**Kick-off: hand crank siren for bench mounting**

Factories, schools, depots, camps and flood crews need a warning siren that works when the power is out. We will make one that is screwed to a bench and cranked by one adult standing behind it. Plan for 10,000 a year.

**Sound**
- A steady note between 500 and 650 Hz at a comfortable 120 crank turns a minute.
- At least 105 dB(A) at 1 m.
- When the hand stops, the wail must fall away by itself for at least a second, without dragging the crank round.
- The operator must be able to pulse the sound while cranking, with one finger of the other hand and no more than 15 N. Let go, the siren must go quiet by itself.

**Size and mass**
- In use: no more than 240 mm high and 240 mm deep, crank swing included.
- Put away: no more than 160 mm deep, without tools and without loose parts.
- At least 40 mm free between the hand grip and the bench at the lowest point of the turn.
- No more than 2 kg.

**Loads**
- Normal cranking takes about 40 N at the grip. A frightened user may push with 150 N, in any direction across the grip.
- The pulsing control must bear a 50 N pull.

**Fixing and surroundings**
- The customer fixes the siren with four M5 screws, which we don't supply.
- It may stand for years unused in a shed, then be used in rain.

**Our shop**
We make small cast and pressed metal goods. Our casting dies can have no more than four side slides. Assembly is by hand at one bench, with an arbor press and ordinary hand tools, so nothing may need skilled fitting.

---

**What the note asks of the hand**

A siren's pitch is its number of ports times the rotor's turns per second. At 120 crank rpm the hand gives 2 turns a second, so ports times step-up must lie between 250 and 325. Loudness depends on rim speed, so I want few ports and a fast rotor. With 8 ports and 35:1 the rotor runs at 4,200 rpm and gives 8 x 70 = 560 Hz. A 100 mm rotor then has a rim speed of 22 m/s. Twelve ports at 23:1 would give nearly the same note, but at two thirds of the speed and under half the air pressure.

The worst load is 150 N on the grip. On a 67 mm crank that is 10 Nm.

**Fitting 35:1 behind the drum**

One gear pair would need 420 teeth against a 12-tooth pinion: 252 mm across even at module 0.6, which breaks the height limit. Two stages of 71:12 give 35.0:1. At module 1 both have centres of 41.5 mm, so the train can fold back and put the crank on the rotor's axis. Laid out in a line, the crank would sit 83 mm above the rotor, and the gear case would stand 65 mm above the drum's top instead of 23.5 mm.

The pinions are shifted by +0.3, which just avoids undercut at 12 teeth; the wheels have -0.3, which keeps the centres. At 150 N the first mesh carries 10.05 Nm / 35.5 mm = 283 N. On a 6 mm face, with the plain 12-tooth form factor of 0.245, that is 193 MPa. Hardened sintered steel bears this, with a tensile strength of 600 MPa or more, but the model calls only for sintered steel, so hardening must be added for the lay gear and main wheel. The lay gear runs on two oil-filled bronze bushes on a 4 mm ground axle. The busier one carries about 207 N: 207 / (4 x 8) x 0.15 m/s = 1.0 MPa m/s, where 1.8 is allowed.

**Crank radius and axis height**

The axis stands 127 mm above the bench. The 20 mm grip then clears the bench by 127 - 67 - 10 = 50 mm. A 100 mm crank would be easier to turn, but with 40 mm below the grip it would need an axis at 150 mm and would swing up to 260 mm.

**A narrow gap without skilled fitting**

Air that leaks past the rotor's rim weakens each puff. I set a radial gap of 0.5 mm. Rotor and drum both taper by 1.3 degrees, as the castings do, so machining takes an even cut. The drum's bore and shutter seat are turned in one chucking. In the back plate, the recess for the drum and the seat for the two 608 bearings are cut in one setting. The drum has 0.1 mm of diametral play in its recess, which costs the gap at most 0.05 mm.

The drum has eight ports in two rows. Each is about 20 degrees wide at the bore, and a shoe on each rotor vane covers about 23 degrees, so the ports close fully between puffs. A child's finger could reach the rotor through whole shutter windows, or through 9 mm slots in the grille, so no opening in either is wider than 4 mm. The grille has 42 slots in two rows, and each window is split into four slots of 3.5 mm. The windows pass about 2,350 mm2, where whole ones would pass 3,200 mm2, and the grille 1,700 mm2.

**Letting the note fall**

With a fixed drive the coasting rotor would swing the crank at the user. A pawl on the main wheel and a ten-tooth ratchet on the crank shaft drive one way only. A roller clutch would be quieter, but needs a hardened, ground shaft. The price of the ratchet is up to 36 degrees of free crank before it bites. The tooth pushes the pawl with 10.05 Nm / 13.25 mm, or about 760 N.

**Pulsing with one finger**

A plain sleeve slid along the drum would have to clear about 34 mm of ports, and the gear case is in its way. A band that turns needs only half a port pitch, 22.5 degrees. It is 1 mm steel with matching windows, and runs on the drum with 0.5 mm of radial play. A hooked lever on it takes the finger.

A 0.15 N/mm spring on a curved rod over the drum shuts the band against a rubber sleeve. Open, it pushes with 8.2 N at 68.5 mm radius; at the finger, about 85 mm out, that is 6.6 N before friction. A lug on the back plate ends the pull.

**A grip that folds and stays rigid**

A fixed grip makes the siren 212 mm deep, and an unscrewed one gets lost. So the grip has a hinge, and a sprung steel ferrule covers it while cranking. Pulled out 27 mm, against 13 to 31 N, it frees the hinge. The cranking force goes through the ferrule into 11.5 mm of round shank on the stud, not into the hinge pin.

**Castings, pressings and bought parts**

At 10,000 a year, dies pay for the shaped pieces. Pedestal, gear case, back plate, drum and rotor are die-cast in aluminium A380. The drum's ports flare by 27 degrees, so that four slides can pull all eight. Pedestal and gear case are hollow, with 2.5 mm basic walls.

Wheels, ratchet, pawl and spacers are pressed and sintered, as each is an outline with few levels. The crank arm, shutter, lever and spring tabs are stamped from S355 strip, and the grille from stainless 304. Shafts, stud and ferrule are turned; the spindle and pawl pins are cold-headed. The grip is moulded in PP.

Bearings, bushes, axle, return spring, rubber sleeve, circlips, hinge pin, foot pins and screws are bought. The lay axle must be a ground f7 pin: an ordinary m6 dowel would bind in its bushes.

**Putting it together**

1. Press the axle into the back plate; fit bearings, spacers, rotor shaft and circlip, then key, rotor and nut.
2. Press bushes and foot pins into the gear case. Insert the crank shaft from behind, then ratchet, main wheel with pawl, and circlip.
3. Set the lay gear on its axle, grease the train and screw on the gear case.
4. Slide the welded shutter and the drum on, and screw the drum to the back plate.
5. Thread the curved rod through tabs, post, spring and rubber sleeve. Fit the grille.
6. Screw on the pedestal, then the crank arm with its grip.

**Check against the brief**

- **Note, 500 to 650 Hz:** met, 560 Hz at 120 rpm.
- **105 dB(A) at 1 m:** to be tested. The bars in the shutter's windows may cost some sound. The grille is tighter still, so it is the first thing to open up, with more slots and not with wider ones.
- **Coasting for a second:** to be tested. The freewheel keeps the crank from being driven.
- **Finger force, 15 N:** to be tested. I expect 8 to 9 N with friction. With a 0.21 N/mm return spring, a quite dry band could need up to 17 N at the end of the pull. The softer 0.15 N/mm brings that to 17 x 0.15 / 0.21 = 12.1 N, but also shuts the band with less force.
- **Quiet when released:** to be tested. The shut band overlaps the ports by about 1 mm a side; it mutes but doesn't seal. If that is still too loud, the band's 0.5 mm of play must shrink.
- **Height, 240 mm:** met, 209.5 mm at the gear case.
- **Depth, 240 mm:** met, 211.6 mm over screw heads and grip, and 238.6 mm with the grip pulled out.
- **Put away, 160 mm:** met, about 144 mm with the grip folded inward.
- **Room below the grip, 40 mm:** met, 50 mm.
- **Mass, 2 kg:** met by estimate, 1.5 to 1.7 kg.
- **150 N on the grip:** to be tested. The sums above hold once the lay gear and main wheel are hardened. The foot sees 150 x 92.5 mm = 14 Nm of twist, and its four M5 screws hold about 33 Nm by friction. A push along the crank arm bends the 12.3 x 4 mm left beside the stud with 150 x 51 mm = 7.7 Nm: at most 233 MPa, under the arm's 355 MPa yield.
- **50 N on the control:** to be tested. The lever's foot reaches about 240 MPa, under its 355 MPa yield; the spot welds need a pull test.
- **Four M5 screws:** met, with 5.5 mm holes at 56 x 76 mm. The front two have only about 65 mm of headroom and need a short driver.
- **Rain and storage:** to be tested. Paint, zinc and grease protect most parts, but the gear case has no seal and the bearings only have shields. Unless a spray test shows that both stay dry inside, the case needs a sealed joint and neck, and the bearings must become 608-2RS.
- **Shop limits:** met for the dies, as the drum's needs four slides. Final assembly only presses, rivets, screws and snaps parts together, but before it the shutter must be spot-welded and the rotor balanced. The brief names no equipment for either, so we must ask whether the shop has it or buy both pieces in finished.

Other weak spots: the grip's snap bead engages only 0.3 mm; I estimate that it holds 140 to 200 N, to be tested. The axle's press fit depends on a close pin and a reamed hole.

Next, test that a dry band pulls lightly enough and still shuts. This holds up the release.

design.py (build123d, millimetres) builds the pieces and their assembly, and ends with product, the parts list, where each made piece names the folder of its shop programs. Its other words: bodies: what moves as one, the first standing still; joins: how the copies of a body hold; joints: a tree, each at 0 in the pose drawn; flexible: thin and springy; stops: copies that meet at the end of a range; couples: gears, screws, belts and cables; followers: pushed along until they touch; springs: their two ends; order: each copy with the way it comes from, and how far; show: about six seconds of the product at work; stands: false if it is held, hung or bolted down; mounted: what a wall, door or bench holds; set: formed after fitting; yearly: how many are made in a year; spec: the ratings, loads, sizes and flows of such a product. Part 1 of 2:

FILE: design.py
"""Hand crank siren on a pedestal.

Round pieces are built along Z, which runs back from the grille to the crank. Stations (..._AT) are depths
behind the grille's face. Angles are seen from behind, where the user stands.
"""
from math import acos, cos, degrees, pi, radians, sin, tan

from build123d import *


CUT = Mode.SUBTRACT
WALL, BOSS_WALL, STOCK, LEAD_IN = 2.5, 3, 0.4, 0.4  # die-cast walls, machining stock and the seats' chamfers
PLAY, TIGHT, LOOSE = 0.05, 0.02, 0.2  # running fits, press fits, and punched or sintered holes
AXIS_HEIGHT, DRUM_D = 127, 118

# Pedestal
BASE_W, BASE_L, BASE_T, BASE_AT = 78, 98, 8, 59
BENCH_HOLE, BENCH_PITCH = 5.5, (56, 76)
COLUMN_H, COLUMN_W = 60, (33, 27)  # widths at foot and top
COLUMN_FRONT, COLUMN_BACK = (-18.5, -8), (28.5, 24.5)  # from the base's middle, at foot and top
COLUMN_KNEE = (-8.6, 46)  # where the flare runs out
PANEL_W, PANEL_SUNK = 25.5, 1.2  # the flare is sunk between two edge ribs
COLUMN_CAP, FOOT_PITCH, FOOT_AT = 4.5, (11, 16), 67  # four M5 screws into the gear case's foot
DOWEL_D, DOWEL_L, DOWEL_PITCH = 4, 10, 17  # two ISO 8752 pins square the head and take its twist
FOOT_DROP = AXIS_HEIGHT - COLUMN_H

# Grille
GRILLE_D, GRILLE_T, GRILLE_HOLE = 79, 0.8, 4
GRILLE_SCREW_R, GRILLE_SCREWS, GRILLE_SCREW_HOLE = 37, range(15, 360, 120), 2.9
# Each row's count, and the place and radius of a teardrop's two ends; none is wider than 4 mm, to keep fingers out
SLOT_ROWS = ((30, (18, 1.1), (30.7, 2)), (12, (8.5, 1), (13.4, 2)))

# Stator
FACE_AT, FLANGE_AT, BEAD_D, SEAT_D = 2, 7.5, 84, 112
INLET_D, FACE_T, STATOR_END = 67, 3, 50.5
BORE_D, BORE_AT, BORE_TAPER = 101, 5.5, 1.3  # the bore narrows to the front
PORTS, PORT_ROWS = 8, ((9.3, 21.5), (29.5, 43))
PORT, POCKET = (46, 14, 27), (53, 10, 50)  # inner radius, width there, flare
PORT_EDGE = 0.2  # tumbling rounds the edges that boring leaves sharp
PORT_TURN = 180 / PORTS  # half a pitch: the shutter's travel
STATOR_SCREW_R, STATOR_TAP = (SEAT_D + BORE_D) / 4, 5.5
STATOR_SCREWS = [PORT_TURN * i for i in (1, 7, 11, 13)]  # in pillars that lie outside the gear case

# Rotor and its shaft
GAP, ROTOR_AT, ROTOR_END, VANE_T, SHOE_T, SHOE_ANGLE = 0.5, 6.5, 50, 3.4, 1.5, 23
HUB_D, HUB_AT, HUB_END, VANE_ANGLE = 15, 30, 40, 10
BALANCE_R, BALANCE_D, BALANCE_MOST = 43, 8, 1.5  # balancing cuts in the disc's back, and their greatest depth
SHAFT_D, SHAFT_AT, THREAD_END, COLLAR_D = 8, 20, 32.5, 10
KEY_W, KEY_L, KEY_AT, KEY_SUNK, KEYWAY_R = 2, 6, 36.5, 1.2, 5  # DIN 6885
BEARING_D, BEARING_W, SPACER_D, SPACER_BORE, SPACER_L = 22, 7, 11.5, 8.2, 3
BEARING_AT = [HUB_END + SPACER_L + i * (BEARING_W + SPACER_L) for i in range(2)]
BEARING_SEAT = BEARING_D - 0.01  # M7 seat for two 608 bearings
OUTER_SPACER = (BEARING_D - LOOSE, 18.5)
SHOULDER_AT = BEARING_AT[1] + BEARING_W
UNDERCUTS, UNDERCUT_W = ((4.6, THREAD_END), (SHAFT_D - 0.4, SHOULDER_AT)), 2
CLIP_D, CLIP_GROOVE = 23, 1.1  # DIN 472 groove for a 22 mm bore

# Back plate and gear case
RIM_AT, PLATE_AT, PARTING_AT, RIM_END, JOINT_AT, CASE_END = 47, 51, 53, 57, 65, 89
LOBE_R, EAR_R, UPPER_EAR, LOWER_EAR = 41, 5, (43, 30), (55, -55)  # the ears' reach and angle from their lobes
PLATE_T, RECESS_D, PINION_HOLE, EAR_TAP, FOOT_T, JOINT_DROP = 3, 112.1, 18, 7.5, 7.2, 56.5
BOSS_AT, BOSS_END, THRUST_AT, AXLE_END, NECK_AT, NECK_END = 40.5, 62, 84.5, 91, 85.5, 102
EAR_RIB, SPOT_FACE = 4, 28
SWELL_D, SWELL_H = 48, 1.5  # the case's back thickens toward the crank's neck
STOP_ANGLE, STOP_W, STOP_R, STOP_AT = 96, 7, 61, 44.5
POST_ANGLE, POST_T, POST_AT, POST_HOLE, POST_R = 23, 7, 33.5, 3.2, 58.5  # holds the guide rod over the band

# Gears: two stages of 71:12 give 35:1, and 560 Hz at 120 crank rpm
MODULE, WHEEL_TEETH, PINION_TEETH, SHIFT, BACKLASH = 1, 71, 12, 0.3, 0.1
CENTRES, STAGE = MODULE * (WHEEL_TEETH + PINION_TEETH) / 2, WHEEL_TEETH / PINION_TEETH
WHEEL_W, RELIEF, PINION_AT, PINION_W = 6, 1.5, 62.5, 7
LAY_AT, LAY_L, LAY_BORE, AXLE_D = 63.25, 20, 6, 4
LAY_BUSH_L, LAY_BUSH_SUNK = 8, 0.5  # a bronze bush in each end of the lay gear, with grease between them
LAY_BUSH_AT = [LAY_AT + LAY_BUSH_SUNK, LAY_AT + LAY_L - LAY_BUSH_SUNK - LAY_BUSH_L]
AXLE_PIN, LAY_BUSH_BORE = AXLE_D - 0.02, AXLE_D + 0.01  # an f7 axle, as the bushes close to H7 when pressed in
AXLE_TIGHT, AXLE_SLIP = AXLE_PIN - 0.03, AXLE_D  # its reamed seats in back plate and gear case

# Crank shaft and freewheel
CRANK_SHAFT_AT, WHEEL_AT, RATCHET_AT, JOURNAL_END, ARM_AT = 70.2, 72.3, 78.4, 104.1, 106.5
ARM_COLLAR, WHEEL_BORE, JOURNAL_D = 24, 12, 15
WHEEL_CLIP_D, WHEEL_CLIP_END = 11.5, WHEEL_AT - 0.1  # DIN 471 groove for a 12 mm shaft
RATCHET_FLATS, ARM_SQUARE, SQUARE_D, SQUARE_CORNER, ARM_TAP = 12.2, 12, 16, 0.5, 11
BUSH_D, BUSH_L, BUSH_FLANGE = 19, 8, (23, 2)  # ISO 2795
RATCHET_TEETH, RATCHET_R, RATCHET_ROOT, RATCHET_T = 10, 14.5, 12, 5
PAWL_PIVOT, PAWL_L, PAWL_R, PAWL_T, PAWL_BACK = (17, RATCHET_R), 16.85, 6, 4.5, 21
PIN_D, PIN_L, PIN_HEAD, PIN_TAIL, RIVET_HEAD = 7, 4.8, (10, 1.5), 5, (7, 1.2)
CLICK_WIRE, CLICK_R, CLICK_TURNS, CLICK_PITCH = 0.6, 4.2, 5, 0.7  # pawl spring
CLICK_HOOK, CLICK_BEND, CLICK_LEG, CLICK_PIVOT = 2.2, 1.2, 11, (-8, 22)
CLICK_HOLE, PAWL_STEP = 2, (-8, 1.5, 3)  # the corner and thickness of the pawl's step for the spring
CLICK_ENDS = [(CLICK_PIVOT[0] + side * (CLICK_LEG + CLICK_BEND), CLICK_PIVOT[1] - CLICK_R) for side in (-1, 1)]
CLICK_HOLES = [(x, y + (CLICK_HOLE - CLICK_WIRE) / 2) for x, y in CLICK_ENDS]

# Crank arm and folding grip
CRANK_R, CRANK_ANGLE = 67, 113
ARM_T, ARM_ENDS, SEAT_L = 4, (14.5, 10), 3.7  # the seats end inside the arm, so that it is clamped
CRANK_SHAFT_END = ARM_AT + SEAT_L
STUD_D, STUD_COLLAR, STUD_TAIL, STUD_FLATS, STUD_TAP = 10, (14, 3), 9, 7.5, 8
TONGUE_D, TONGUE_T, TONGUE_LEAD, TONGUE_ROOT, FORK_W = 9.6, 3, 1, 0.5, 3.4
TONGUE_TIP, FORK_L = 9, 10  # past the hinge pin
HINGE_PIN, HINGE_EYE, HINGE_UP, HINGE_ROOM, PRONG, PRONG_LEAD = 3, 3.5, 21, 6, 4.5, 1.5
SPINDLE_L, SPINDLE_HEAD, SPINDLE_STEP, FOLD = 68, (13.6, 3.5), 10.8, (-107, 93)
GRIP_D, GRIP_L, FERRULE_T = 20, 92, 4
FERRULE_D, FERRULE_L, FERRULE_BORE, FERRULE_WEB = 17, 58, 14, 32  # counterbored down to its web for the spring
GRIP_GAP, GRIP_DRAFT = 0.12, 0.6  # the grip's running fit on the ferrule
SNAP_AT, SNAP_H, SNAP_D, SNAP_W = 4, 0.42, 16, 3  # the grip's bead and its groove
LOCK_WIRE, LOCK_D, LOCK_PRELOAD = 1.1, 13.5, 20  # grip spring
FERRULE_AT, HINGE_AT = ARM_AT + ARM_T + STUD_COLLAR[1], ARM_AT + ARM_T + HINGE_UP
LOCK_AT, LOCK_END = FERRULE_AT + FERRULE_WEB, HINGE_AT + SPINDLE_L - SPINDLE_HEAD[1]
PULL = HINGE_AT + TONGUE_TIP - FERRULE_AT

# Shutter. A strip's run lists flat lengths and bends (inside radius, angle).
BAND_R, BAND_T, BAND_AT, BAND_END, SEAM_ANGLE = 57.5, 1, 7.8, 46.7, 270
WINDOW_ROWS, NOTCH_AT = ((10.5, 20.5), (30.5, 42)), 44
SLITS, SLIT_W, SLIT_PITCH = 4, 3.5, 5  # each window is split, to keep fingers out
HOOP_AT, HOOP_W, HOOP_T, HOOP_EDGE = 25.5, 8, 1, 0.3  # the rib between the rows is a welded hoop
HOOP_ANGLE, HOOP_ARC = 230, 340  # it straps the seam, and stops at the lever's foot
BAND_MIDDLE, WINDOWS = (BAND_AT + BAND_END) / 2, [PORT_TURN * (2 * i + 1) for i in range(PORTS)]
STOP_HALF = degrees((STOP_W / 2 - 0.1) / BAND_R)
BUFFER_D, BUFFER_ARC, BUFFER_GIVE = 10, 10, 5  # the shutter shuts on a rubber buffer
NOTCH_SPAN = (STOP_ANGLE - STOP_HALF - BUFFER_GIVE, STOP_ANGLE + STOP_HALF + PORT_TURN)  # open, it meets the stop lug
STRIP_T = 1.5
LEVER_ANGLE, LEVER_FOOT, LEVER_W, HOOK_W, TIP_R = 214.5, 16, 26, 10, 4.5
LEVER_RUN = [2, (BAND_R, -9.5), 1.5, (1.5, 118), 16, (10, 15), 3, (8.5, -136), 5.5]
BLADE = [(LEVER_FOOT / 2, 3.5, 1.5), (LEVER_W / 2, 3.5, 1.5), (HOOK_W / 2, 15, 3)]  # shoulder and taper of the long flat
TAB_ANGLE, TAB_W, TAB_HOLE = 144, 12, 4.5
TAB_RUN = [2, (BAND_R, -17), 1.5, (1.5, 86), 13]
ROD_D, ROD_R, ROD_AT, ROD_SPAN = 3, 68.5, 40.5, (-17, 133)  # its tail runs on past the post for the buffer
COIL_WIRE, COIL_D, COILS, ROD_WASHER_T = 0.6, 5.5, 67, 0.5
POST_FACE, TAB_FACE = 2.75, 21.3  # degrees from a post's middle, and from a tab's foot, to its face
COIL_SPAN = (POST_ANGLE + POST_FACE, TAB_ANGLE - TAB_FACE - degrees(ROD_WASHER_T / ROD_R))
BUFFER_ANGLE = POST_ANGLE - POST_FACE - BUFFER_ARC

LAY_TURN = 90 - (CRANK_ANGLE - 90) * STAGE + 180 / PINION_TEETH  # a tooth of each gear faces a gap of its mate
ROTOR_TURN = 90 - (LAY_TURN + 90) * STAGE + 180 / PINION_TEETH
SIREN = Plane(origin=(0, 0, AXIS_HEIGHT), x_dir=(-1, 0, 0), z_dir=(0, 1, 0))
EARS = [(side * reach * cos(radians(angle)), y + reach * sin(radians(angle)))
        for y, (reach, angle) in ((CENTRES, UPPER_EAR), (0, LOWER_EAR)) for side in (1, -1)]
FOOT_SCREWS = [(side * FOOT_PITCH[0] / 2, row * FOOT_PITCH[1] / 2) for side in (1, -1) for row in (1, -1)]
DOWELS = [(side * DOWEL_PITCH / 2, 0) for side in (1, -1)]


def polar(r, angle):
    return r * cos(radians(angle)), r * sin(radians(angle))


def lean(length, angle):
    return length * tan(radians(angle))


def bore_r(depth):
    return BORE_D / 2 - lean(STATOR_END - depth, BORE_TAPER)


def round_bar(d, z0, z1, draft=0, mode=Mode.ADD):
    """A boss, shank or hole of diameter d at z0, which narrows by its draft toward z1."""
    with Locations(Location((0, 0, (z0 + z1) / 2), (0 if z1 > z0 else 180, 0, 0))):
        if draft:
            Cone(d / 2, d / 2 - lean(abs(z1 - z0), draft), abs(z1 - z0), mode=mode)
        else:
            Cylinder(d / 2, abs(z1 - z0), mode=mode)


def fitted_bore(d, mouth, end):
    """A seat with a lead-in at its mouth."""
    round_bar(d, mouth, end, mode=CUT)
    round_bar(d + 2 * LEAD_IN, mouth, mouth + (1 if end > mouth else -1), 45, CUT)


def profile(*corners):
    """A sketch through corners (x, y), or (x, y, radius) where they are rounded."""
    with BuildSketch() as sketch:
        Polygon(*[c[:2] for c in corners], align=None)
        for x, y, radius in (c for c in corners if len(c) == 3):
            fillet(sketch.vertices().sort_by_distance((x, y))[0], radius)
    return sketch.sketch


def turned(*corners, arc=360):
    """A profile of corners (r, z), revolved about Z."""
    with BuildPart() as part:
        with BuildSketch(Plane.XZ):
            add(profile(*corners))
        revolve(axis=Axis.Z, revolution_arc=arc)
    return part.part


def prism(outline, z0, z1, draft=0, edge=0):
    """An outline raised from z0 to z1 with draft, its far edge rounded."""
    with BuildPart() as part:
        with BuildSketch(Plane.XY.offset(z0)):
            add(outline)
        extrude(amount=z1 - z0)
        if draft:
            sides = [f for f in part.faces() if abs(f.normal_at().Z) < 0.5]
            add(part.part.solid().draft(sides, Plane((0, 0, z0), z_dir=(0, 0, z1 - z0)), draft), mode=Mode.REPLACE)
        if edge:
            fillet(part.faces().sort_by(Axis.Z)[-1 if z1 > z0 else 0].edges(), edge)
    return part.part


def boss(bore, root, end):
    """A drafted boss round a bore, filleted into the wall at its root."""
    r, under = bore / 2 + BOSS_WALL, root + (-1 if end > root else 1)
    return turned((0, end), (r, end), (r + lean(abs(end - root), 2), root, 0.8), (r + 2, root), (r + 2, under), (0, under))


def pad(r0, r1, width, angle):
    """The outline of a lug from radius r0 to r1."""
    with BuildSketch() as sketch:
        with PolarLocations((r0 + r1) / 2, 1, angle):
            RectangleRounded(r1 - r0, width, 1.5)
    return sketch.sketch


def teardrop(x0, r0, x1, r1):
    """Two circles on the X axis, joined by their tangents."""
    angle = degrees(acos((r0 - r1) / (x1 - x0)))
    with BuildSketch() as sketch:
        with BuildLine():
            near = CenterArc((x0, 0), r0, angle, 360 - 2 * angle)
            far = CenterArc((x1, 0), r1, -angle, 2 * angle)
            Line(near @ 1, far @ 0)
            Line(far @ 1, near @ 0)
        make_face()
    return sketch.sketch


def flatted(d, flats, square=False):
    """A circle with two flats, or four."""
    with BuildSketch() as sketch:
        Circle(d / 2)
        Rectangle(flats if square else d + 1, flats, mode=Mode.INTERSECT)
    return sketch.sketch


def gear(teeth, shift):
    """A 20 degree gear with rounded roots, and a tooth on +X; each involute is drawn as one arc"""
    pitch = MODULE * teeth / 2
    base, tip, root = pitch * cos(radians(20)), pitch + MODULE * (1 + shift), pitch - MODULE * (1.25 - shift)
    thick = MODULE * (pi / 2 + lean(2 * shift, 20)) - BACKLASH
    start = max(base, root + 0.25 * MODULE)

    def involute(r):
        return tan(acos(base / r)) - acos(base / r)

    flank = [(r, degrees(thick / pitch / 2 + involute(pitch) - involute(r))) for r in (start, (start + tip) / 2, tip)]
    with BuildSketch() as sketch:
        with BuildLine(mode=Mode.PRIVATE) as tooth:
            up, down = (ThreePointArc(*[polar(r, side * half) for r, half in flank]) for side in (-1, 1))
            ThreePointArc(up @ 1, (tip, 0), down @ 1)
            ThreePointArc(down @ 0, polar(root, 180 / teeth), polar(start, 360 / teeth - flank[0][1]))
        make_face([e.rotate(Axis.Z, 360 * i / teeth) for i in range(teeth) for e in tooth.edges()])
    return sketch.sketch


def case_outline(inset=0, neck=0):
    """Two lobes round the wheels, and a neck down to the pedestal; outside are the screw ears, the lower ones on ribs."""
    lobes, (reach, angle) = [(0, 0), (0, CENTRES)], LOWER_EAR
    with BuildSketch() as sketch:
        with Locations(*lobes):
            Circle(LOBE_R - inset)
        if neck:
            add(pad(0, neck, COLUMN_W[1] - 2 * inset, 270))
        if not inset:
            with Locations(*EARS):
                Circle(EAR_R)
            add([pad(0, reach, EAR_RIB, turn) for turn in (angle, 180 - angle)])
        corners = [v for v in sketch.vertices() if all(abs(v.Y - y) > 0.01 for _, y in [*lobes, *EARS])]
        fillet([v for v in corners if v.Y > -JOINT_DROP], 4)
    return sketch.sketch


def column(inset, bottom, top):
    """The flared column, or with an inset its hollow."""
    with BuildPart() as part:
        with BuildSketch(Plane.YZ):
            with BuildLine():
                knee = (COLUMN_KNEE[0] + inset, COLUMN_KNEE[1])
                front = Line((COLUMN_FRONT[1] + inset, top), knee)
                flare = TangentArc(knee, (COLUMN_FRONT[0] + inset / 2, bottom), tangent=front % 1)
                Polyline(flare @ 1, (COLUMN_BACK[0] - inset, bottom), (COLUMN_BACK[1] - inset, top), front @ 0)
            make_face()
        extrude(amount=BASE_W, both=True)
        with BuildSketch(Plane.XZ):
            wide, narrow = (w / 2 - inset for w in COLUMN_W)
            Polygon((-wide, bottom), (wide, bottom), (narrow, top), (-narrow, top), align=None)
        extrude(amount=BASE_L, both=True, mode=Mode.INTERSECT)
        fillet([e for e in part.edges() if e.bounding_box().size.Z > 1], 2)
        if inset:
            fillet(part.faces().sort_by(Axis.Z)[-1].edges(), 0.8)
    return part.part


def column_panel():
    """What is sunk from the column's front: deepest at the base, and running out below the knee."""
    knee, foot = (COLUMN_KNEE[0] - 0.2, COLUMN_KNEE[1]), (COLUMN_FRONT[0] + PANEL_SUNK, BASE_T)
    with BuildPart() as part:
        with BuildSketch(Plane.YZ):
            with BuildLine():
                TangentArc(knee, foot, tangent=Vector(COLUMN_KNEE) - (COLUMN_FRONT[1], COLUMN_H))
                Polyline(foot, (-BASE_L / 3, BASE_T), knee)
            make_face()
            fillet(vertices().sort_by_distance(foot)[0], 0.8)
        extrude(amount=BASE_W, both=True)
        with BuildSketch(Plane.XZ), Locations((0, BASE_T)):
            Trapezoid(PANEL_W, 2 * COLUMN_H, 90.5)
        extrude(amount=BASE_L, both=True, mode=Mode.INTERSECT)
    return part.part


def pedestal_casting():
    under = BASE_T - PLATE_T
    with BuildPart() as part:
        with BuildSketch(mode=Mode.PRIVATE) as base:
            RectangleRounded(BASE_W, BASE_L, 2)
        add(prism(base.sketch, -STOCK, BASE_T, 1.5, 0.8))
        add(column(0, BASE_T, COLUMN_H + STOCK))
        fillet([e for e in part.edges().filter_by_position(Axis.Z, BASE_T - 0.01, BASE_T + 0.01)
                if abs(e.center().X) < BASE_W / 3 and abs(e.center().Y) < BASE_L / 3], 0.8)
        add(column_panel(), mode=CUT)
        with BuildSketch(mode=Mode.PRIVATE) as pockets:  # ribbed underside
            Rectangle(BASE_W - 2 * WALL, BASE_L - 2 * WALL)
            with GridLocations(BENCH_PITCH[0], 0, 2, 1):
                Rectangle(2, BASE_L, mode=CUT)
            with GridLocations(0, BENCH_PITCH[1], 1, 2):
                Rectangle(BASE_W, 2, mode=CUT)
            with GridLocations(*BENCH_PITCH, 2, 2):
                Circle(BENCH_HOLE, mode=CUT)
            fillet(pockets.vertices(), 1.3)
        for pocket in pockets.sketch.faces():
            add(prism(pocket, -STOCK, under, 4, 0.8), mode=CUT)
        add(column(WALL, under, COLUMN_H - COLUMN_CAP), mode=CUT)
        with GridLocations(*BENCH_PITCH, 2, 2):
            round_bar(BENCH_HOLE - 0.5, -STOCK, BASE_T, 3, CUT)
    return part.part


def make_pedestal():
    with BuildPart() as part:
        add(pedestal_casting())
        split(bisect_by=Plane.XY)
        split(bisect_by=Plane.XY.offset(COLUMN_H), keep=Keep.BOTTOM)
        with GridLocations(*BENCH_PITCH, 2, 2):  # ISO 273 clearance for M5 bench screws
            round_bar(BENCH_HOLE, 0, BASE_T, mode=CUT)
        for places, d in ((FOOT_SCREWS, BENCH_HOLE), (DOWELS, DOWEL_D)):
            with Locations((0, FOOT_AT - BASE_AT)), Locations(*places):
                round_bar(d, COLUMN_H - COLUMN_CAP - 1, COLUMN_H, mode=CUT)
    return part.part


def flared(row, start, width, flare):
    """A port or pocket that is so wide at radius start, and opens outward for the die's slides."""
    end, (front, back) = SEAT_D / 2 + 1, row
    near, far, draft = width / 2, width / 2 + lean(end - start, flare), lean(end - start, 5)
    with BuildPart() as part:
        with BuildSketch():
            Polygon((start, -near), (end, -far), (end, far), (start, near), align=None)
        extrude(amount=STATOR_END)
        with BuildSketch(Plane.XZ):
            Polygon((start, front + draft), (end, front), (end, back), (start, back - draft), align=None)
        extrude(amount=DRUM_D, both=True, mode=Mode.INTERSECT)
        fillet(part.edges().sort_by(Axis.X)[:-4], 1.2)
    return part.part

def stator_casting():
    r, seat, end, inner = DRUM_D / 2, SEAT_D / 2 + STOCK, STATOR_END + STOCK, FACE_AT + FACE_T
    recess = GRILLE_D / 2 + 0.3
    with BuildPart() as part:
        add(turned((INLET_D / 2, GRILLE_T), (recess, GRILLE_T), (recess + 0.1, 0), (BEAD_D / 2 - 0.3, 0, 0.8),
                   (BEAD_D / 2, FACE_AT, 0.8), (r - 0.2, FACE_AT, 1.5), (r, FLANGE_AT + STOCK), (seat, FLANGE_AT + 2 * STOCK),
                   (seat, end), (bore_r(end) - STOCK, end), (bore_r(inner) - STOCK, inner, 1), (INLET_D / 2 + 0.4, inner, 1)))
        for row in PORT_ROWS:
            with PolarLocations(0, PORTS, PORT_TURN):
                add(flared(row, *PORT), mode=CUT)
            with PolarLocations(0, PORTS):  # pockets keep the pillars thin
                add(flared(row, *POCKET), mode=CUT)
    return part.part

def make_stator():
    with BuildPart() as part:
        add(stator_casting())
        add(turned((0, BORE_AT), (bore_r(BORE_AT), BORE_AT, 0.4), (BORE_D / 2, STATOR_END), (SEAT_D / 2 - 0.3, STATOR_END),
                   (SEAT_D / 2, STATOR_END - 0.3), (SEAT_D / 2, FLANGE_AT, 0.4), (DRUM_D, FLANGE_AT), (DRUM_D, RIM_END),
                   (0, RIM_END)), mode=CUT)
        bore = part.faces().filter_by(GeomType.CONE).sort_by(SortBy.AREA)[-1]
        fillet(bore.inner_wires().edges(), PORT_EDGE)
        with PolarLocations(GRILLE_SCREW_R, len(GRILLE_SCREWS), GRILLE_SCREWS[0] - PORT_TURN):
            round_bar(2.5, 0, FACE_AT + FACE_T, mode=CUT)
        with Locations(*[polar(STATOR_SCREW_R, angle - PORT_TURN) for angle in STATOR_SCREWS]):
            round_bar(3, STATOR_END - STATOR_TAP, STATOR_END, mode=CUT)
    return part.part


def make_grille():
    with BuildPart() as part:
        with BuildSketch():
            Circle(GRILLE_D / 2)
            Circle(GRILLE_HOLE / 2, mode=CUT)
            for count, near, far in SLOT_ROWS:
                with PolarLocations(0, count):
                    add(teardrop(*near, *far), mode=CUT)
            with PolarLocations(GRILLE_SCREW_R, len(GRILLE_SCREWS), GRILLE_SCREWS[0]):
                Circle(GRILLE_SCREW_HOLE / 2, mode=CUT)
        extrude(amount=GRILLE_T)
    return part.part


def rotor_casting():
    """A disc, domed over the bearing boss, with radial vanes that each end in a trailing shoe."""
    disc, dome, inner = ROTOR_END - WALL, HUB_END - 4, bore_r(ROTOR_AT) - GAP - SHOE_T
    nose, back = HUB_AT - STOCK, ROTOR_END + STOCK
    with BuildPart(mode=Mode.PRIVATE) as blade:
        add(prism(profile((20, -VANE_T / 2), (DRUM_D, -VANE_T / 2), polar(DRUM_D, SHOE_ANGLE), polar(20, SHOE_ANGLE)),
                  disc + 1, ROTOR_AT, BORE_TAPER))  # shoe
        round_bar(2 * inner, ROTOR_AT, ROTOR_END, BORE_TAPER, CUT)
        add(prism(pad(0, DRUM_D, VANE_T, 0), disc + 1, ROTOR_AT, BORE_TAPER))
        add(turned((HUB_D / 2 + 2, dome + 1), (INLET_D / 2, ROTOR_AT), (SEAT_D / 2, ROTOR_AT), (SEAT_D / 2, disc + 1),
                   (18, disc + 1), (17, dome + 2)), rotation=(0, 0, 180), mode=Mode.INTERSECT)
        fillet(blade.edges().sort_by_distance((inner - 0.5, VANE_T / 2, disc / 2))[0], 1.5)
    with BuildPart() as part:
        add(turned((3.3, nose), (HUB_D / 2, nose), (HUB_D / 2 + 0.3, dome, 0.8), (18.5, dome, 3.5), (19.3, disc, 1.5),
                   (DRUM_D / 2, disc), (DRUM_D / 2, back), (17, back, 2), (16.2, dome + WALL, 1.2),
                   (7.3, dome + WALL, 0.8), (7, HUB_END + STOCK), (3.7, HUB_END + STOCK)))
        with PolarLocations(0, PORTS, VANE_ANGLE):
            add(blade.part)
        fillet(part.edges(Select.NEW), 0.8)
        round_bar(2 * (bore_r(back) - GAP + STOCK), back, 0, BORE_TAPER, Mode.INTERSECT)
    return part.part


def make_rotor():
    with BuildPart() as part:
        add(rotor_casting())
        round_bar(2 * (bore_r(ROTOR_END) - GAP), ROTOR_END, 0, BORE_TAPER, Mode.INTERSECT)
        round_bar(HUB_D, HUB_END, ROTOR_END, mode=CUT)
        round_bar(HUB_D + 1, ROTOR_AT, HUB_AT, mode=CUT)
        round_bar(SHAFT_D, HUB_AT, HUB_END, mode=CUT)
        with Locations((KEYWAY_R / 2, 0, KEY_AT)):  # keyway
            Box(KEYWAY_R, KEY_W, 3 * KEY_L, mode=CUT)
        with PolarLocations(BALANCE_R, PORTS, VANE_ANGLE):  # each is as deep as the balancer asks; here all at half
            round_bar(BALANCE_D, ROTOR_END - BALANCE_MOST / 2, ROTOR_END, mode=CUT)
    return part.part


def make_key():
    with BuildPart() as part:
        with BuildSketch(Plane.YZ):
            SlotOverall(KEY_L, KEY_W, rotation=90)
        extrude(amount=KEY_W)
    return part.part


def make_rotor_shaft():
    with BuildPart() as part:
        add(turned((0, SHAFT_AT), (2.3, SHAFT_AT), (3, SHAFT_AT + 0.7), (3, THREAD_END), (SHAFT_D / 2 - 0.3, THREAD_END),
                   (SHAFT_D / 2, THREAD_END + 0.5), (SHAFT_D / 2, SHOULDER_AT), (COLLAR_D / 2, SHOULDER_AT),
                   (COLLAR_D / 2, PINION_AT), (0, PINION_AT)))
        for d, z in UNDERCUTS:
            with Locations((0, 0, z - UNDERCUT_W)):
                add(ring(COLLAR_D, d, UNDERCUT_W), mode=CUT)
        add(prism(gear(PINION_TEETH, SHIFT), PINION_AT, PINION_AT + PINION_W))
        with Locations((SHAFT_D / 2 - KEY_SUNK, 0, KEY_AT)):
            add(make_key(), mode=CUT)
    return part.part


def ring(outer, bore, length):
    with BuildPart() as part:
        round_bar(outer, 0, length)
        round_bar(bore, 0, length, mode=CUT)
    return part.part


def make_spacer():
    return ring(SPACER_D, SPACER_BORE, SPACER_L)


def make_outer_spacer():
    """It lies between the outer rings, so that neither the press nor the nut loads the balls."""
    return ring(*OUTER_SPACER, SPACER_L)


def back_plate_casting():
    """The drum's back with its rim, and behind it a tray that closes the gear case."""
    r, floor, top = DRUM_D / 2, PLATE_AT + PLATE_T, JOINT_AT + STOCK
    recess, seat = RECESS_D / 2 - STOCK, STATOR_END - STOCK
    outline, post = case_outline(), pad(r - 1.2, ROD_R + 5, POST_T, POST_ANGLE)
    tray = prism(outline, PARTING_AT, top, 1.5)
    with BuildPart() as part:
        round_bar(2 * DRUM_D, PARTING_AT, floor)
        add(tray)
        fillet(part.edges(Select.NEW).group_by(Axis.Z)[-1], 1)
        round_bar(DRUM_D - 2, PLATE_AT, floor + 1.5, mode=Mode.INTERSECT)
        add(turned((0, PLATE_AT), (BORE_D / 2 - 1, PLATE_AT, 1), (BORE_D / 2 + 0.1, seat), (recess - 0.2, seat, 0.8),
                   (recess, RIM_AT), (r - 0.2, RIM_AT, 0.8), (r, PARTING_AT), (r - 0.2, RIM_END, 1.2), (r - 2.1, RIM_END, 0.5),
                   (r - 2.3, floor, 0.6), (0, floor)))
        add([tray, prism(outline, PARTING_AT, PLATE_AT, 3, 1.8)])
        add(prism(case_outline(WALL), top, floor, 3, 1), mode=CUT)
        with Locations((0, CENTRES)):
            add(boss(AXLE_D, floor, BOSS_END + STOCK))
            round_bar(AXLE_D - 0.5, BOSS_END + STOCK, PLATE_AT, 2.5, CUT)
        add(prism(post, PARTING_AT, POST_AT, 1.2, 0.8))
        add(prism(post, PARTING_AT, RIM_END - 0.5, 3, 0.8))
        round_bar(2 * POST_R, RIM_AT, POST_AT, -1.2, CUT)
        add(boss(BEARING_D, PLATE_AT, BOSS_AT))
        add(boss(BEARING_D, floor, BOSS_END))
        round_bar(BEARING_D - 0.5, BOSS_AT, SHOULDER_AT - STOCK, 2, CUT)
        round_bar(PINION_HOLE, SHOULDER_AT - STOCK, BOSS_END, 5, CUT)
        add(prism(pad(recess - 0.2, STOP_R, STOP_W, STOP_ANGLE), PLATE_AT, STOP_AT, 2))
    return part.part


def make_back_plate():
    with BuildPart() as part:
        add(back_plate_casting())
        split(bisect_by=Plane.XY.offset(JOINT_AT), keep=Keep.BOTTOM)
        add(turned((40, 0), (RECESS_D / 2, 0), (RECESS_D / 2, STATOR_END), (40, STATOR_END)), mode=CUT)
        fitted_bore(BEARING_SEAT, BOSS_AT, SHOULDER_AT)
        round_bar(CLIP_D, BEARING_AT[0] - CLIP_GROOVE, BEARING_AT[0], mode=CUT)
        with Locations((0, CENTRES)):
            round_bar(16, BOSS_END, JOINT_AT, mode=CUT)
            fitted_bore(AXLE_TIGHT, BOSS_END, PLATE_AT)
        with Locations(*EARS):
            round_bar(4, JOINT_AT - EAR_TAP, JOINT_AT, mode=CUT)
        with Locations(*[polar(STATOR_SCREW_R, angle) for angle in STATOR_SCREWS]):
            round_bar(3.4, RIM_AT, RIM_END, mode=CUT)
        with PolarLocations(ROD_R, 1, POST_ANGLE):
            round_bar(3, POST_AT, ROD_AT, mode=CUT)
            with Locations((0, 0, ROD_AT)):
                Cylinder(POST_HOLE / 2, POST_T, rotation=(90, 0, 0), mode=CUT)
    return part.part


def gear_case_casting():
    """Its cored neck ends in a foot that reaches forward under the drum, and covers the whole top of the column."""
    rim, floor, sole, instep = JOINT_AT - STOCK, CASE_END - WALL, FOOT_DROP + 2 * STOCK, FOOT_DROP - FOOT_T
    with BuildSketch() as pocket:
        Rectangle(COLUMN_W[1] - 2 * WALL, instep, align=(Align.CENTER, Align.MAX))
        Circle(LOBE_R, mode=CUT)
        fillet(pocket.vertices(), 2.5)
    with BuildPart() as part:
        add(prism(case_outline(neck=sole), rim, CASE_END, 1, 0.8))
        add(prism(pad(instep, sole, COLUMN_W[1], 270), rim, PLATE_AT, 1.5, 0.8))
        for hollow in (case_outline(WALL), pocket.sketch):
            add(prism(hollow, rim, floor, 2, 1), mode=CUT)
        round_bar(SWELL_D, CASE_END, CASE_END + SWELL_H, 82)
        for y, start, root, end, bore in ((0, NECK_AT - STOCK, CASE_END + SWELL_H, NECK_END + STOCK, BUSH_D),
                                          (CENTRES, THRUST_AT - STOCK, CASE_END, AXLE_END, AXLE_D)):
            with Locations((0, y)):
                add([boss(bore, floor, start), boss(bore, root, end)])
                round_bar(bore - 0.5, start, end, 2.2, CUT)
        with Locations(*EARS):
            round_bar(4.5, CASE_END, rim, -2, CUT)
    return part.part


def make_gear_case():
    with BuildPart() as part:
        add(gear_case_casting())
        add(prism(pad(-JOINT_DROP, DRUM_D, DRUM_D, 90), 0, JOINT_AT), mode=CUT)
        split(bisect_by=Plane.XY.offset(NECK_END), keep=Keep.BOTTOM)
        split(bisect_by=Plane.XZ.offset(FOOT_DROP), keep=Keep.BOTTOM)
        for y, start, bore in ((0, NECK_AT, BUSH_D), (CENTRES, THRUST_AT, AXLE_SLIP)):
            with Locations((0, y)):
                round_bar(SPOT_FACE, JOINT_AT, start, mode=CUT)
                fitted_bore(bore, start, NECK_END)
        fitted_bore(BUSH_D, NECK_END, NECK_AT)
        for places, d, depth in ((FOOT_SCREWS, 5, FOOT_T + 2), (DOWELS, DOWEL_D, DOWEL_L - COLUMN_CAP)):
            with Locations(Plane.XZ), Locations((0, FOOT_AT)), Locations(*places):
                round_bar(d, FOOT_DROP - depth, FOOT_DROP, mode=CUT)
    return part.part


def wheel():
    """The large wheel of either stage, its web relieved in front."""
    with BuildPart() as part:
        add(prism(gear(WHEEL_TEETH, -SHIFT), 0, WHEEL_W))
        add(turned((11, 0), (31, 0), (30.7, RELIEF), (11.3, RELIEF)), mode=CUT)
    return part.part


def make_lay_gear(bore=LAY_BORE):
    with BuildPart() as part:
        add(wheel())
        add(prism(gear(PINION_TEETH, SHIFT), WHEEL_W, LAY_L))
        round_bar(bore, 0, LAY_L, mode=CUT)
    return part.part


def make_main_wheel(bore=WHEEL_BORE):
    with BuildPart() as part:
        add(wheel())
        round_bar(bore, 0, WHEEL_W, mode=CUT)
        with Locations(PAWL_PIVOT, CLICK_PIVOT):
            round_bar(PIN_TAIL + 0.1, 0, WHEEL_W, mode=CUT)
        with Locations(CLICK_HOLES[0]):
            round_bar(CLICK_HOLE, 0, WHEEL_W, mode=CUT)
    return part.part


def make_ratchet():
    with BuildPart() as part:
        with BuildSketch():
            Polygon(*[polar(r, 90 + 360 * i / RATCHET_TEETH) for i in range(RATCHET_TEETH) for r in (RATCHET_ROOT, RATCHET_R)],
                    align=None)
            fillet(vertices(), 0.3)
            add(flatted(JOURNAL_D + LOOSE, RATCHET_FLATS + LOOSE), mode=CUT)
        extrude(amount=RATCHET_T)
    return part.part


def make_pawl():
    x, y = PAWL_L, PAWL_PIVOT[1]
    with BuildPart() as part:
        with BuildSketch():
            with BuildLine():
                Polyline((0, -PAWL_R), (-x / 2, RATCHET_ROOT - y), (-x, RATCHET_ROOT - y), (-x, PAWL_BACK - y),
                         (4 - x, PAWL_BACK - y), (0, PAWL_R))
                CenterArc((0, 0), PAWL_R, -90, 180)
            make_face()
            fillet(vertices().group_by(Axis.X)[0], 0.5)
            Circle(PIN_D / 2 + 0.1, mode=CUT)
            with Locations(Vector(CLICK_HOLES[1]) - PAWL_PIVOT):
                Circle(CLICK_HOLE / 2, mode=CUT)
        extrude(amount=PAWL_T)
        with BuildSketch(Plane(origin=PAWL_STEP)):
            RectangleRounded(PAWL_L, PAWL_L, 1.5, align=(Align.MAX, Align.MIN))
        extrude(amount=PAWL_T, mode=CUT)
    return part.part


def make_pawl_pin():
    """A shoulder rivet as set; the shoulder stands on z = 0."""
    web = WHEEL_W - RELIEF
    with BuildPart() as part:
        round_bar(PIN_HEAD[0], PIN_L, PIN_L + PIN_HEAD[1])
        fillet(part.edges().filter_by(GeomType.CIRCLE), 0.3)
        round_bar(PIN_D, 0, PIN_L)
        round_bar(PIN_TAIL, -web, 0)
        round_bar(RIVET_HEAD[0], -web - RIVET_HEAD[1], -web)
    return part.part


def make_pawl_spring():
    """A torsion spring that fills its pin's shoulder: one leg hooks into the wheel, the other into the pawl."""
    x, rise, drop = CLICK_LEG + CLICK_BEND, CLICK_TURNS * CLICK_PITCH, CLICK_BEND + CLICK_HOOK
    with BuildPart() as part:
        with BuildLine() as path:
            FilletPolyline((-x, -CLICK_R, -drop), (-x, -CLICK_R, 0), (0, -CLICK_R, 0), radius=CLICK_BEND)
            add(Rot(Z=-90) * Helix(CLICK_PITCH, rise, CLICK_R, mode=Mode.PRIVATE))
            FilletPolyline((0, -CLICK_R, rise), (x, -CLICK_R, rise), (x, -CLICK_R, rise - drop), radius=CLICK_BEND)
        with BuildSketch(path.wire() ^ 0):
            Circle(CLICK_WIRE / 2)
        sweep(path=path.wire())
    return part.part


def make_crank_shaft():
    """It goes in from behind, so that the arm can be clamped on a broad collar; a circlip keeps the wheel on."""
    with BuildPart() as part:
        round_bar(WHEEL_BORE - PLAY, CRANK_SHAFT_AT, RATCHET_AT)
        with Locations((0, 0, WHEEL_CLIP_END - CLIP_GROOVE)):
            add(ring(JOURNAL_D, WHEEL_CLIP_D, CLIP_GROOVE), mode=CUT)
        add(prism(flatted(JOURNAL_D - PLAY, RATCHET_FLATS), RATCHET_AT, RATCHET_AT + RATCHET_T))
        round_bar(JOURNAL_D - PLAY, RATCHET_AT + RATCHET_T, JOURNAL_END)
        round_bar(ARM_COLLAR, JOURNAL_END, ARM_AT)
        add(prism(flatted(SQUARE_D, ARM_SQUARE - PLAY, square=True), ARM_AT, CRANK_SHAFT_END))
        round_bar(6, CRANK_SHAFT_END - ARM_TAP, CRANK_SHAFT_END, mode=CUT)
    return part.part


def make_crank_arm(square=ARM_SQUARE, corner=SQUARE_CORNER):
    with BuildPart() as part:
        with BuildSketch():
            add(teardrop(0, ARM_ENDS[0], CRANK_R, ARM_ENDS[1]))
            RectangleRounded(square, square, corner, mode=CUT)
            with Locations((CRANK_R, 0)):
                add(flatted(STUD_TAIL + LOOSE, STUD_FLATS + LOOSE), mode=CUT)
        extrude(amount=ARM_T)
    return part.part


def make_hinge_stud():
    """Its round shank carries the ferrule. The tongue stands clear inside that, and its edge seats the folded ferrule."""
    root, top = HINGE_UP - HINGE_ROOM, HINGE_UP + TONGUE_TIP
    with BuildPart() as part:
        round_bar(TONGUE_D, 0, top)
        chamfer(part.edges().sort_by(Axis.Z)[-1], TONGUE_LEAD)
        round_bar(STUD_D - PLAY, 0, root)
        with BuildSketch(Plane.YZ), Locations((0, top)), GridLocations(TONGUE_T + STUD_D, 0, 2, 1):
            RectangleRounded(STUD_D, 2 * (top - root), TONGUE_ROOT)
        extrude(amount=STUD_D, both=True, mode=CUT)
        with Locations((0, 0, HINGE_UP)):
            Cylinder(HINGE_EYE / 2, STUD_D, rotation=(90, 0, 0), mode=CUT)
        round_bar(STUD_COLLAR[0], 0, STUD_COLLAR[1])
        add(prism(flatted(STUD_TAIL, STUD_FLATS), 0, -SEAT_L))
        round_bar(5, -SEAT_L, STUD_TAP - SEAT_L, mode=CUT)
    return part.part


def make_spindle():
    """Forked at the hinge, which is its origin; the step stops the ferrule when the grip is pulled."""
    with BuildPart() as part:
        round_bar(SPINDLE_HEAD[0], SPINDLE_L - SPINDLE_HEAD[1], SPINDLE_L)
        round_bar(STUD_D - 2 * PLAY, -PRONG, SPINDLE_L)
        chamfer(part.edges().sort_by(Axis.Z)[0], PRONG_LEAD)
        chamfer(part.edges().sort_by(Axis.Z)[-1], 0.4)
        round_bar(SPINDLE_STEP, LOCK_AT + PULL - HINGE_AT, SPINDLE_L)
        Box(STUD_D, FORK_W, 2 * FORK_L, mode=CUT)
        Cylinder((HINGE_PIN - TIGHT) / 2, STUD_D, rotation=(90, 0, 0), mode=CUT)
    return part.part

def sleeve_r(z):
    """The ferrule's radius so far inside the grip, whose draft it follows."""
    return FERRULE_D / 2 - lean(z, GRIP_DRAFT)

def make_ferrule():
    """A sleeve that slides over the hinge and locks it; the grip spins on its outside."""
    with BuildPart() as part:
        add(turned((STUD_D / 2 + 0.5, 0), (GRIP_D / 2 - 0.8, 0), (GRIP_D / 2, 0.8), (GRIP_D / 2, FERRULE_T),
                   (FERRULE_D / 2, FERRULE_T), (sleeve_r(FERRULE_L - FERRULE_T), FERRULE_L), (FERRULE_BORE / 2, FERRULE_L),
                   (FERRULE_BORE / 2, FERRULE_WEB), (STUD_D / 2, FERRULE_WEB), (STUD_D / 2, 0.5)))
        with Locations((0, 0, FERRULE_T + SNAP_AT - SNAP_W / 2)):
            add(ring(GRIP_D, SNAP_D, SNAP_W), mode=CUT)
    return part.part


def make_grip():
    """A bead in its mouth snaps into the ferrule's groove, and runs free there."""
    floor, crest = GRIP_L - WALL, sleeve_r(SNAP_AT) + GRIP_GAP - SNAP_H
    mouth, before, behind, end = ((sleeve_r(z) + GRIP_GAP, z) for z in (0, SNAP_AT - 1.3, SNAP_AT + 1.3, floor))
    return turned((*mouth, 0.3), (GRIP_D / 2, 0, 0.5), (GRIP_D / 2, GRIP_L - 0.3, 2), (0, GRIP_L), (0, floor), (*end, 1),
                  behind, (crest, SNAP_AT + 0.8), (crest + 0.02, SNAP_AT), before)


def make_shutter():
    start, end = NOTCH_SPAN
    with BuildPart() as part:
        round_bar(2 * BAND_R, BAND_AT, BAND_END)
        round_bar(2 * (BAND_R - BAND_T), BAND_AT, BAND_END, mode=CUT)
        with BuildSketch(*[Plane.YZ.rotated((0, 0, angle)) for angle in WINDOWS]):
            for front, back in WINDOW_ROWS:
                with Locations((0, (front + back) / 2)), GridLocations(SLIT_PITCH, 0, SLITS, 1):
                    RectangleRounded(SLIT_W, back - front, 1)
        extrude(amount=DRUM_D, mode=CUT)
        notch = turned((BORE_D / 2, NOTCH_AT), (DRUM_D, NOTCH_AT), (DRUM_D, RIM_AT), (BORE_D / 2, RIM_AT), arc=end - start)
        add(notch, rotation=(0, 0, start), mode=CUT)
    return part.part


def make_shutter_hoop():
    with BuildPart() as part:
        with BuildSketch(Plane.XZ), Locations((BAND_R + HOOP_T / 2, 0)):
            RectangleRounded(HOOP_T, HOOP_W, HOOP_EDGE)
        revolve(axis=Axis.Z, revolution_arc=HOOP_ARC)
    return part.part


def strip_path(run):
    """The underside of a bent strip, edge by edge; its first bend starts at the origin."""
    point, heading, edges = Vector(-run[0], 0), Vector(1, 0), []
    with BuildLine():
        for step in run:
            if isinstance(step, tuple):
                edges.append(JernArc(point, heading, step[0] + STRIP_T * (step[1] > 0), step[1]))
            else:
                edges.append(Line(point, point + heading * step))
            point, heading = edges[-1] @ 1, edges[-1] % 1
    return edges


def strip(run, width):
    with BuildPart() as part:
        with BuildSketch(Plane.YZ):
            with BuildLine():
                add(strip_path(run))
                offset(amount=STRIP_T, side=Side.LEFT)
            make_face()
        extrude(amount=width / 2, both=True)
    return part.part


def strip_face(run, index):
    """The plane of one of a strip's flats, with its origin where the flat begins."""
    flat = Plane.YZ * strip_path(run)[index]
    return Plane(flat @ 0, x_dir=(1, 0, 0), z_dir=Vector(1, 0, 0).cross(flat % 0))


def tip_edges(part, run):
    tip = strip_face(run, -1)
    return part.edges().filter_by(Axis(tip.origin, tip.z_dir)).sort_by_distance(tip.from_local_coords((0, run[-1])))[:2]


def make_lever():
    side = [(LEVER_FOOT / 2, 0), *BLADE, (HOOK_W / 2, LEVER_RUN[4])]
    with BuildPart() as part:
        add(strip(LEVER_RUN, HOOK_W))
        fillet(tip_edges(part, LEVER_RUN), TIP_R)
        add(strip(LEVER_RUN[:4], LEVER_FOOT))
        with BuildSketch(strip_face(LEVER_RUN, 4)):
            add(profile(*side, *[(-x, *rest) for x, *rest in reversed(side)]))
        extrude(amount=STRIP_T)
    return part.part


def tab_hole():
    """How far up the tab's last flat the guide rod passes."""
    return ROD_R - (strip_face(TAB_RUN, -1).origin + Vector(0, 0, BAND_R)).length


def make_spring_tab():
    with BuildPart() as part:
        add(strip(TAB_RUN, TAB_W))
        fillet(tip_edges(part, TAB_RUN), TIP_R)
        with Locations(strip_face(TAB_RUN, -1)), Locations((0, tab_hole())):
            round_bar(TAB_HOLE, 0, STRIP_T, mode=CUT)
    return part.part


def make_guide_rod():
    with BuildPart() as part:
        with BuildSketch(Plane.XZ), Locations((ROD_R, 0)):
            Circle(ROD_D / 2)
        revolve(axis=Axis.Z, revolution_arc=ROD_SPAN[1] - ROD_SPAN[0])
    return part.part


def make_buffer():
    """A rubber sleeve, captive on the guide rod between the post and the second tab."""
    with BuildPart() as part:
        with BuildSketch(Plane.XZ), Locations((ROD_R, 0)):
            Circle(BUFFER_D / 2)
            Circle(ROD_D / 2, mode=CUT)
        revolve(axis=Axis.Z, revolution_arc=BUFFER_ARC)
    return part.part


def make_return_spring():
    """A straight stock compression spring, which takes the curve of its guide rod."""
    r, end = (COIL_D - COIL_WIRE) / 2, degrees(COIL_WIRE / 2 / ROD_R)
    span, steps = COIL_SPAN[1] - COIL_SPAN[0] - 2 * end, 12
    with BuildPart() as part:
        with BuildLine() as path:
            Spline(*[(*polar(ROD_R + r * cos(2 * pi * i / steps), end + span * i / steps / COILS), -r * sin(2 * pi * i / steps))
                     for i in range(COILS * steps + 1)])
        with BuildSketch(path.wire() ^ 0):
            Circle(COIL_WIRE / 2)
        edge = path.edge()
        sweep(path=Wire([edge.trim(i / COILS, (i + 1) / COILS) for i in range(COILS)]), is_frenet=True)
    return part.part


def make_grip_spring():
    return ring(LOCK_D, LOCK_D - 2 * LOCK_WIRE, LOCK_END - LOCK_AT)


def make_bush():
    with BuildPart() as part:
        add(ring(BUSH_D + 2 * TIGHT, JOURNAL_D, BUSH_L - BUSH_FLANGE[1]))
        with Locations((0, 0, -BUSH_FLANGE[1])):
            add(ring(BUSH_FLANGE[0], JOURNAL_D, BUSH_FLANGE[1]))
    return part.part


def make_split_ring(outer, bore, length):
    """A circlip without its eyes, or a slotted spring pin"""
    return turned((bore / 2, 0), (outer / 2, 0), (outer / 2, length), (bore / 2, length), arc=320)


def make_screw(d, length, head_d, head_h, cross=True):
    with BuildPart() as part:
        round_bar(head_d, 0, head_h)
        fillet(part.edges().sort_by(Axis.Z)[-1], head_h * (0.55 if head_h < d else 0.1))
        with BuildSketch(Plane.XY.offset(head_h)):
            if cross:
                Rectangle(d, d / 4)
                Rectangle(d / 4, d)
            else:
                RegularPolygon(0.4 * d, 6)
        extrude(amount=-0.6 * head_h, mode=CUT)
        round_bar(d, -length, 0)
    return part.part


def make_lock_nut():
    with BuildPart() as part:
        with BuildSketch():
            RegularPolygon(5, 6, major_radius=False)
        extrude(amount=5.2)
        round_bar(9.4, 5.2, 7, 20)
        round_bar(6, 0, 7, mode=CUT)
    return part.part


def make_pin(d, length):
    with BuildPart() as part:
        round_bar(d, 0, length)
        chamfer(part.edges().filter_by(GeomType.CIRCLE), d / 10)
    return part.part


def at(depth=0, angle=0, x=0, y=0):
    """A place on the siren's axis, turned by angle and then moved off the axis."""
    return SIREN.location * Rot(Z=angle) * Pos(x, y, depth)


def point(*place):
    return list(at(*place).position)


if __name__ == "__main__":
    FORWARD = Rot(X=180)
    spacer, pawl_pin, bush, spring_tab = make_spacer(), make_pawl_pin(), make_bush(), make_spring_tab()
    stud_seat, under_cap = at(ARM_AT, CRANK_ANGLE, CRANK_R) * FORWARD, Pos(0, FOOT_AT, COLUMN_H - COLUMN_CAP)
    foot_pin = make_split_ring(DOWEL_D, DOWEL_D - 1.6, DOWEL_L)
    inner_ring, outer_ring = ring(12.5, SHAFT_D, BEARING_W), ring(BEARING_D, 13, BEARING_W)
    lay_bush, shim = ring(LAY_BORE + TIGHT, LAY_BUSH_BORE, LAY_BUSH_L), ring(10, AXLE_D + 0.1, 1)
    grille_screw, stator_screw = make_screw(2.5, 5, 5, 2.1), make_screw(3, 8, 5.6, 2.4)
    case_screw, foot_screw = make_screw(4, 30, 8, 3.1), make_screw(5, 12, 8.5, 5, cross=False)
    assembly = Compound(children=[
        Pos(0, BASE_AT, 0) * make_pedestal(),  # Pedestal-1
        at() * make_gear_case(),  # Gear case-1
        at() * make_back_plate(),  # Back plate-1
        at(0, PORT_TURN) * make_stator(),  # Stator-1
        at() * make_grille(),  # Grille-1
        at(0, ROTOR_TURN) * make_rotor(),  # Rotor-1
        at(0, ROTOR_TURN) * make_rotor_shaft(),  # Rotor shaft-1
        *[at(z - SPACER_L) * spacer for z in BEARING_AT],  # Spacer
        at(BEARING_AT[1] - SPACER_L) * make_outer_spacer(),  # Outer spacer-1
        at(LAY_AT, 0, 0, CENTRES) * Rot(Z=LAY_TURN) * make_lay_gear(),  # Lay gear-1
        at(WHEEL_AT, CRANK_ANGLE) * make_main_wheel(),  # Main wheel-1
        at(RATCHET_AT, CRANK_ANGLE) * make_ratchet(),  # Ratchet-1
        at(RATCHET_AT, CRANK_ANGLE, *PAWL_PIVOT) * make_pawl(),  # Pawl-1
        *[at(WHEEL_AT + WHEEL_W, CRANK_ANGLE, *xy) * pawl_pin for xy in (PAWL_PIVOT, CLICK_PIVOT)],  # Pawl pin
        at(RATCHET_AT + CLICK_WIRE, CRANK_ANGLE, *CLICK_PIVOT) * make_pawl_spring(),  # Pawl spring-1
        at(0, CRANK_ANGLE) * make_crank_shaft(),  # Crank shaft-1
        at(ARM_AT, CRANK_ANGLE) * make_crank_arm(),  # Crank arm-1
        at(ARM_AT + ARM_T, CRANK_ANGLE, CRANK_R) * make_hinge_stud(),  # Hinge stud-1
        at(HINGE_AT, CRANK_ANGLE, CRANK_R) * make_spindle(),  # Spindle-1
        at(FERRULE_AT, CRANK_ANGLE, CRANK_R) * make_ferrule(),  # Ferrule-1
        at(LOCK_AT, CRANK_ANGLE, CRANK_R) * make_grip_spring(),  # Grip spring-1
        at(FERRULE_AT + FERRULE_T, CRANK_ANGLE, CRANK_R) * make_grip(),  # Grip-1
        at() * make_shutter(),  # Shutter-1
        at(HOOP_AT, HOOP_ANGLE) * make_shutter_hoop(),  # Shutter hoop-1
        at(BAND_MIDDLE, LEVER_ANGLE, BAND_R) * Rot(Y=90) * make_lever(),  # Lever-1
        at(ROD_AT, TAB_ANGLE, BAND_R) * Rot(Y=90) * Rot(Z=180) * spring_tab,  # Spring tab-1
        at(ROD_AT, BUFFER_ANGLE - TAB_FACE, BAND_R) * Rot(Y=90) * spring_tab,  # Spring tab-2
        at(ROD_AT, ROD_SPAN[0]) * make_guide_rod(),  # Guide rod-1
        at(ROD_AT, COIL_SPAN[0]) * make_return_spring(),  # Return spring-1
        at(ROD_AT, COIL_SPAN[1], ROD_R) * Rot(X=-90) * ring(7, 3.2, ROD_WASHER_T),  # Rod washer-1
        at(ROD_AT, BUFFER_ANGLE) * make_buffer(),  # Buffer-1
        *[at(z) * inner_ring for z in BEARING_AT],  # Bearing inner ring
        *[at(z) * outer_ring for z in BEARING_AT],  # Bearing outer ring
        at(BEARING_AT[0]) * FORWARD * make_split_ring(CLIP_D, 18, 1),  # Circlip-1
        at(WHEEL_CLIP_END) * FORWARD * make_split_ring(15.7, WHEEL_CLIP_D, 1),  # Wheel circlip-1
        at(KEY_AT, ROTOR_TURN, SHAFT_D / 2 - KEY_SUNK) * make_key(),  # Key-1
        at(HUB_AT) * FORWARD * ring(18, 6.4, 1.6),  # Rotor washer-1
        at(HUB_AT - 1.6) * FORWARD * make_lock_nut(),  # Lock nut-1
        at(PLATE_AT, 0, 0, CENTRES) * make_pin(AXLE_PIN, AXLE_END - PLATE_AT),  # Lay axle-1
        *[at(z, 0, 0, CENTRES) * shim for z in (BOSS_END, THRUST_AT - 1)],  # Thrust washer
        *[at(z, 0, 0, CENTRES) * lay_bush for z in LAY_BUSH_AT],  # Lay bush
        at(NECK_AT) * bush,  # Bush-1
        at(NECK_END) * FORWARD * bush,  # Bush-2
        at(ARM_AT + ARM_T) * ring(17, 6.4, 3),  # Shaft washer-1
        at(ARM_AT + ARM_T + 3) * make_screw(6, 12, 10.5, 3.3, cross=False),  # Shaft screw-1
        stud_seat * ring(15, 5.3, 1.2),  # Crank washer-1
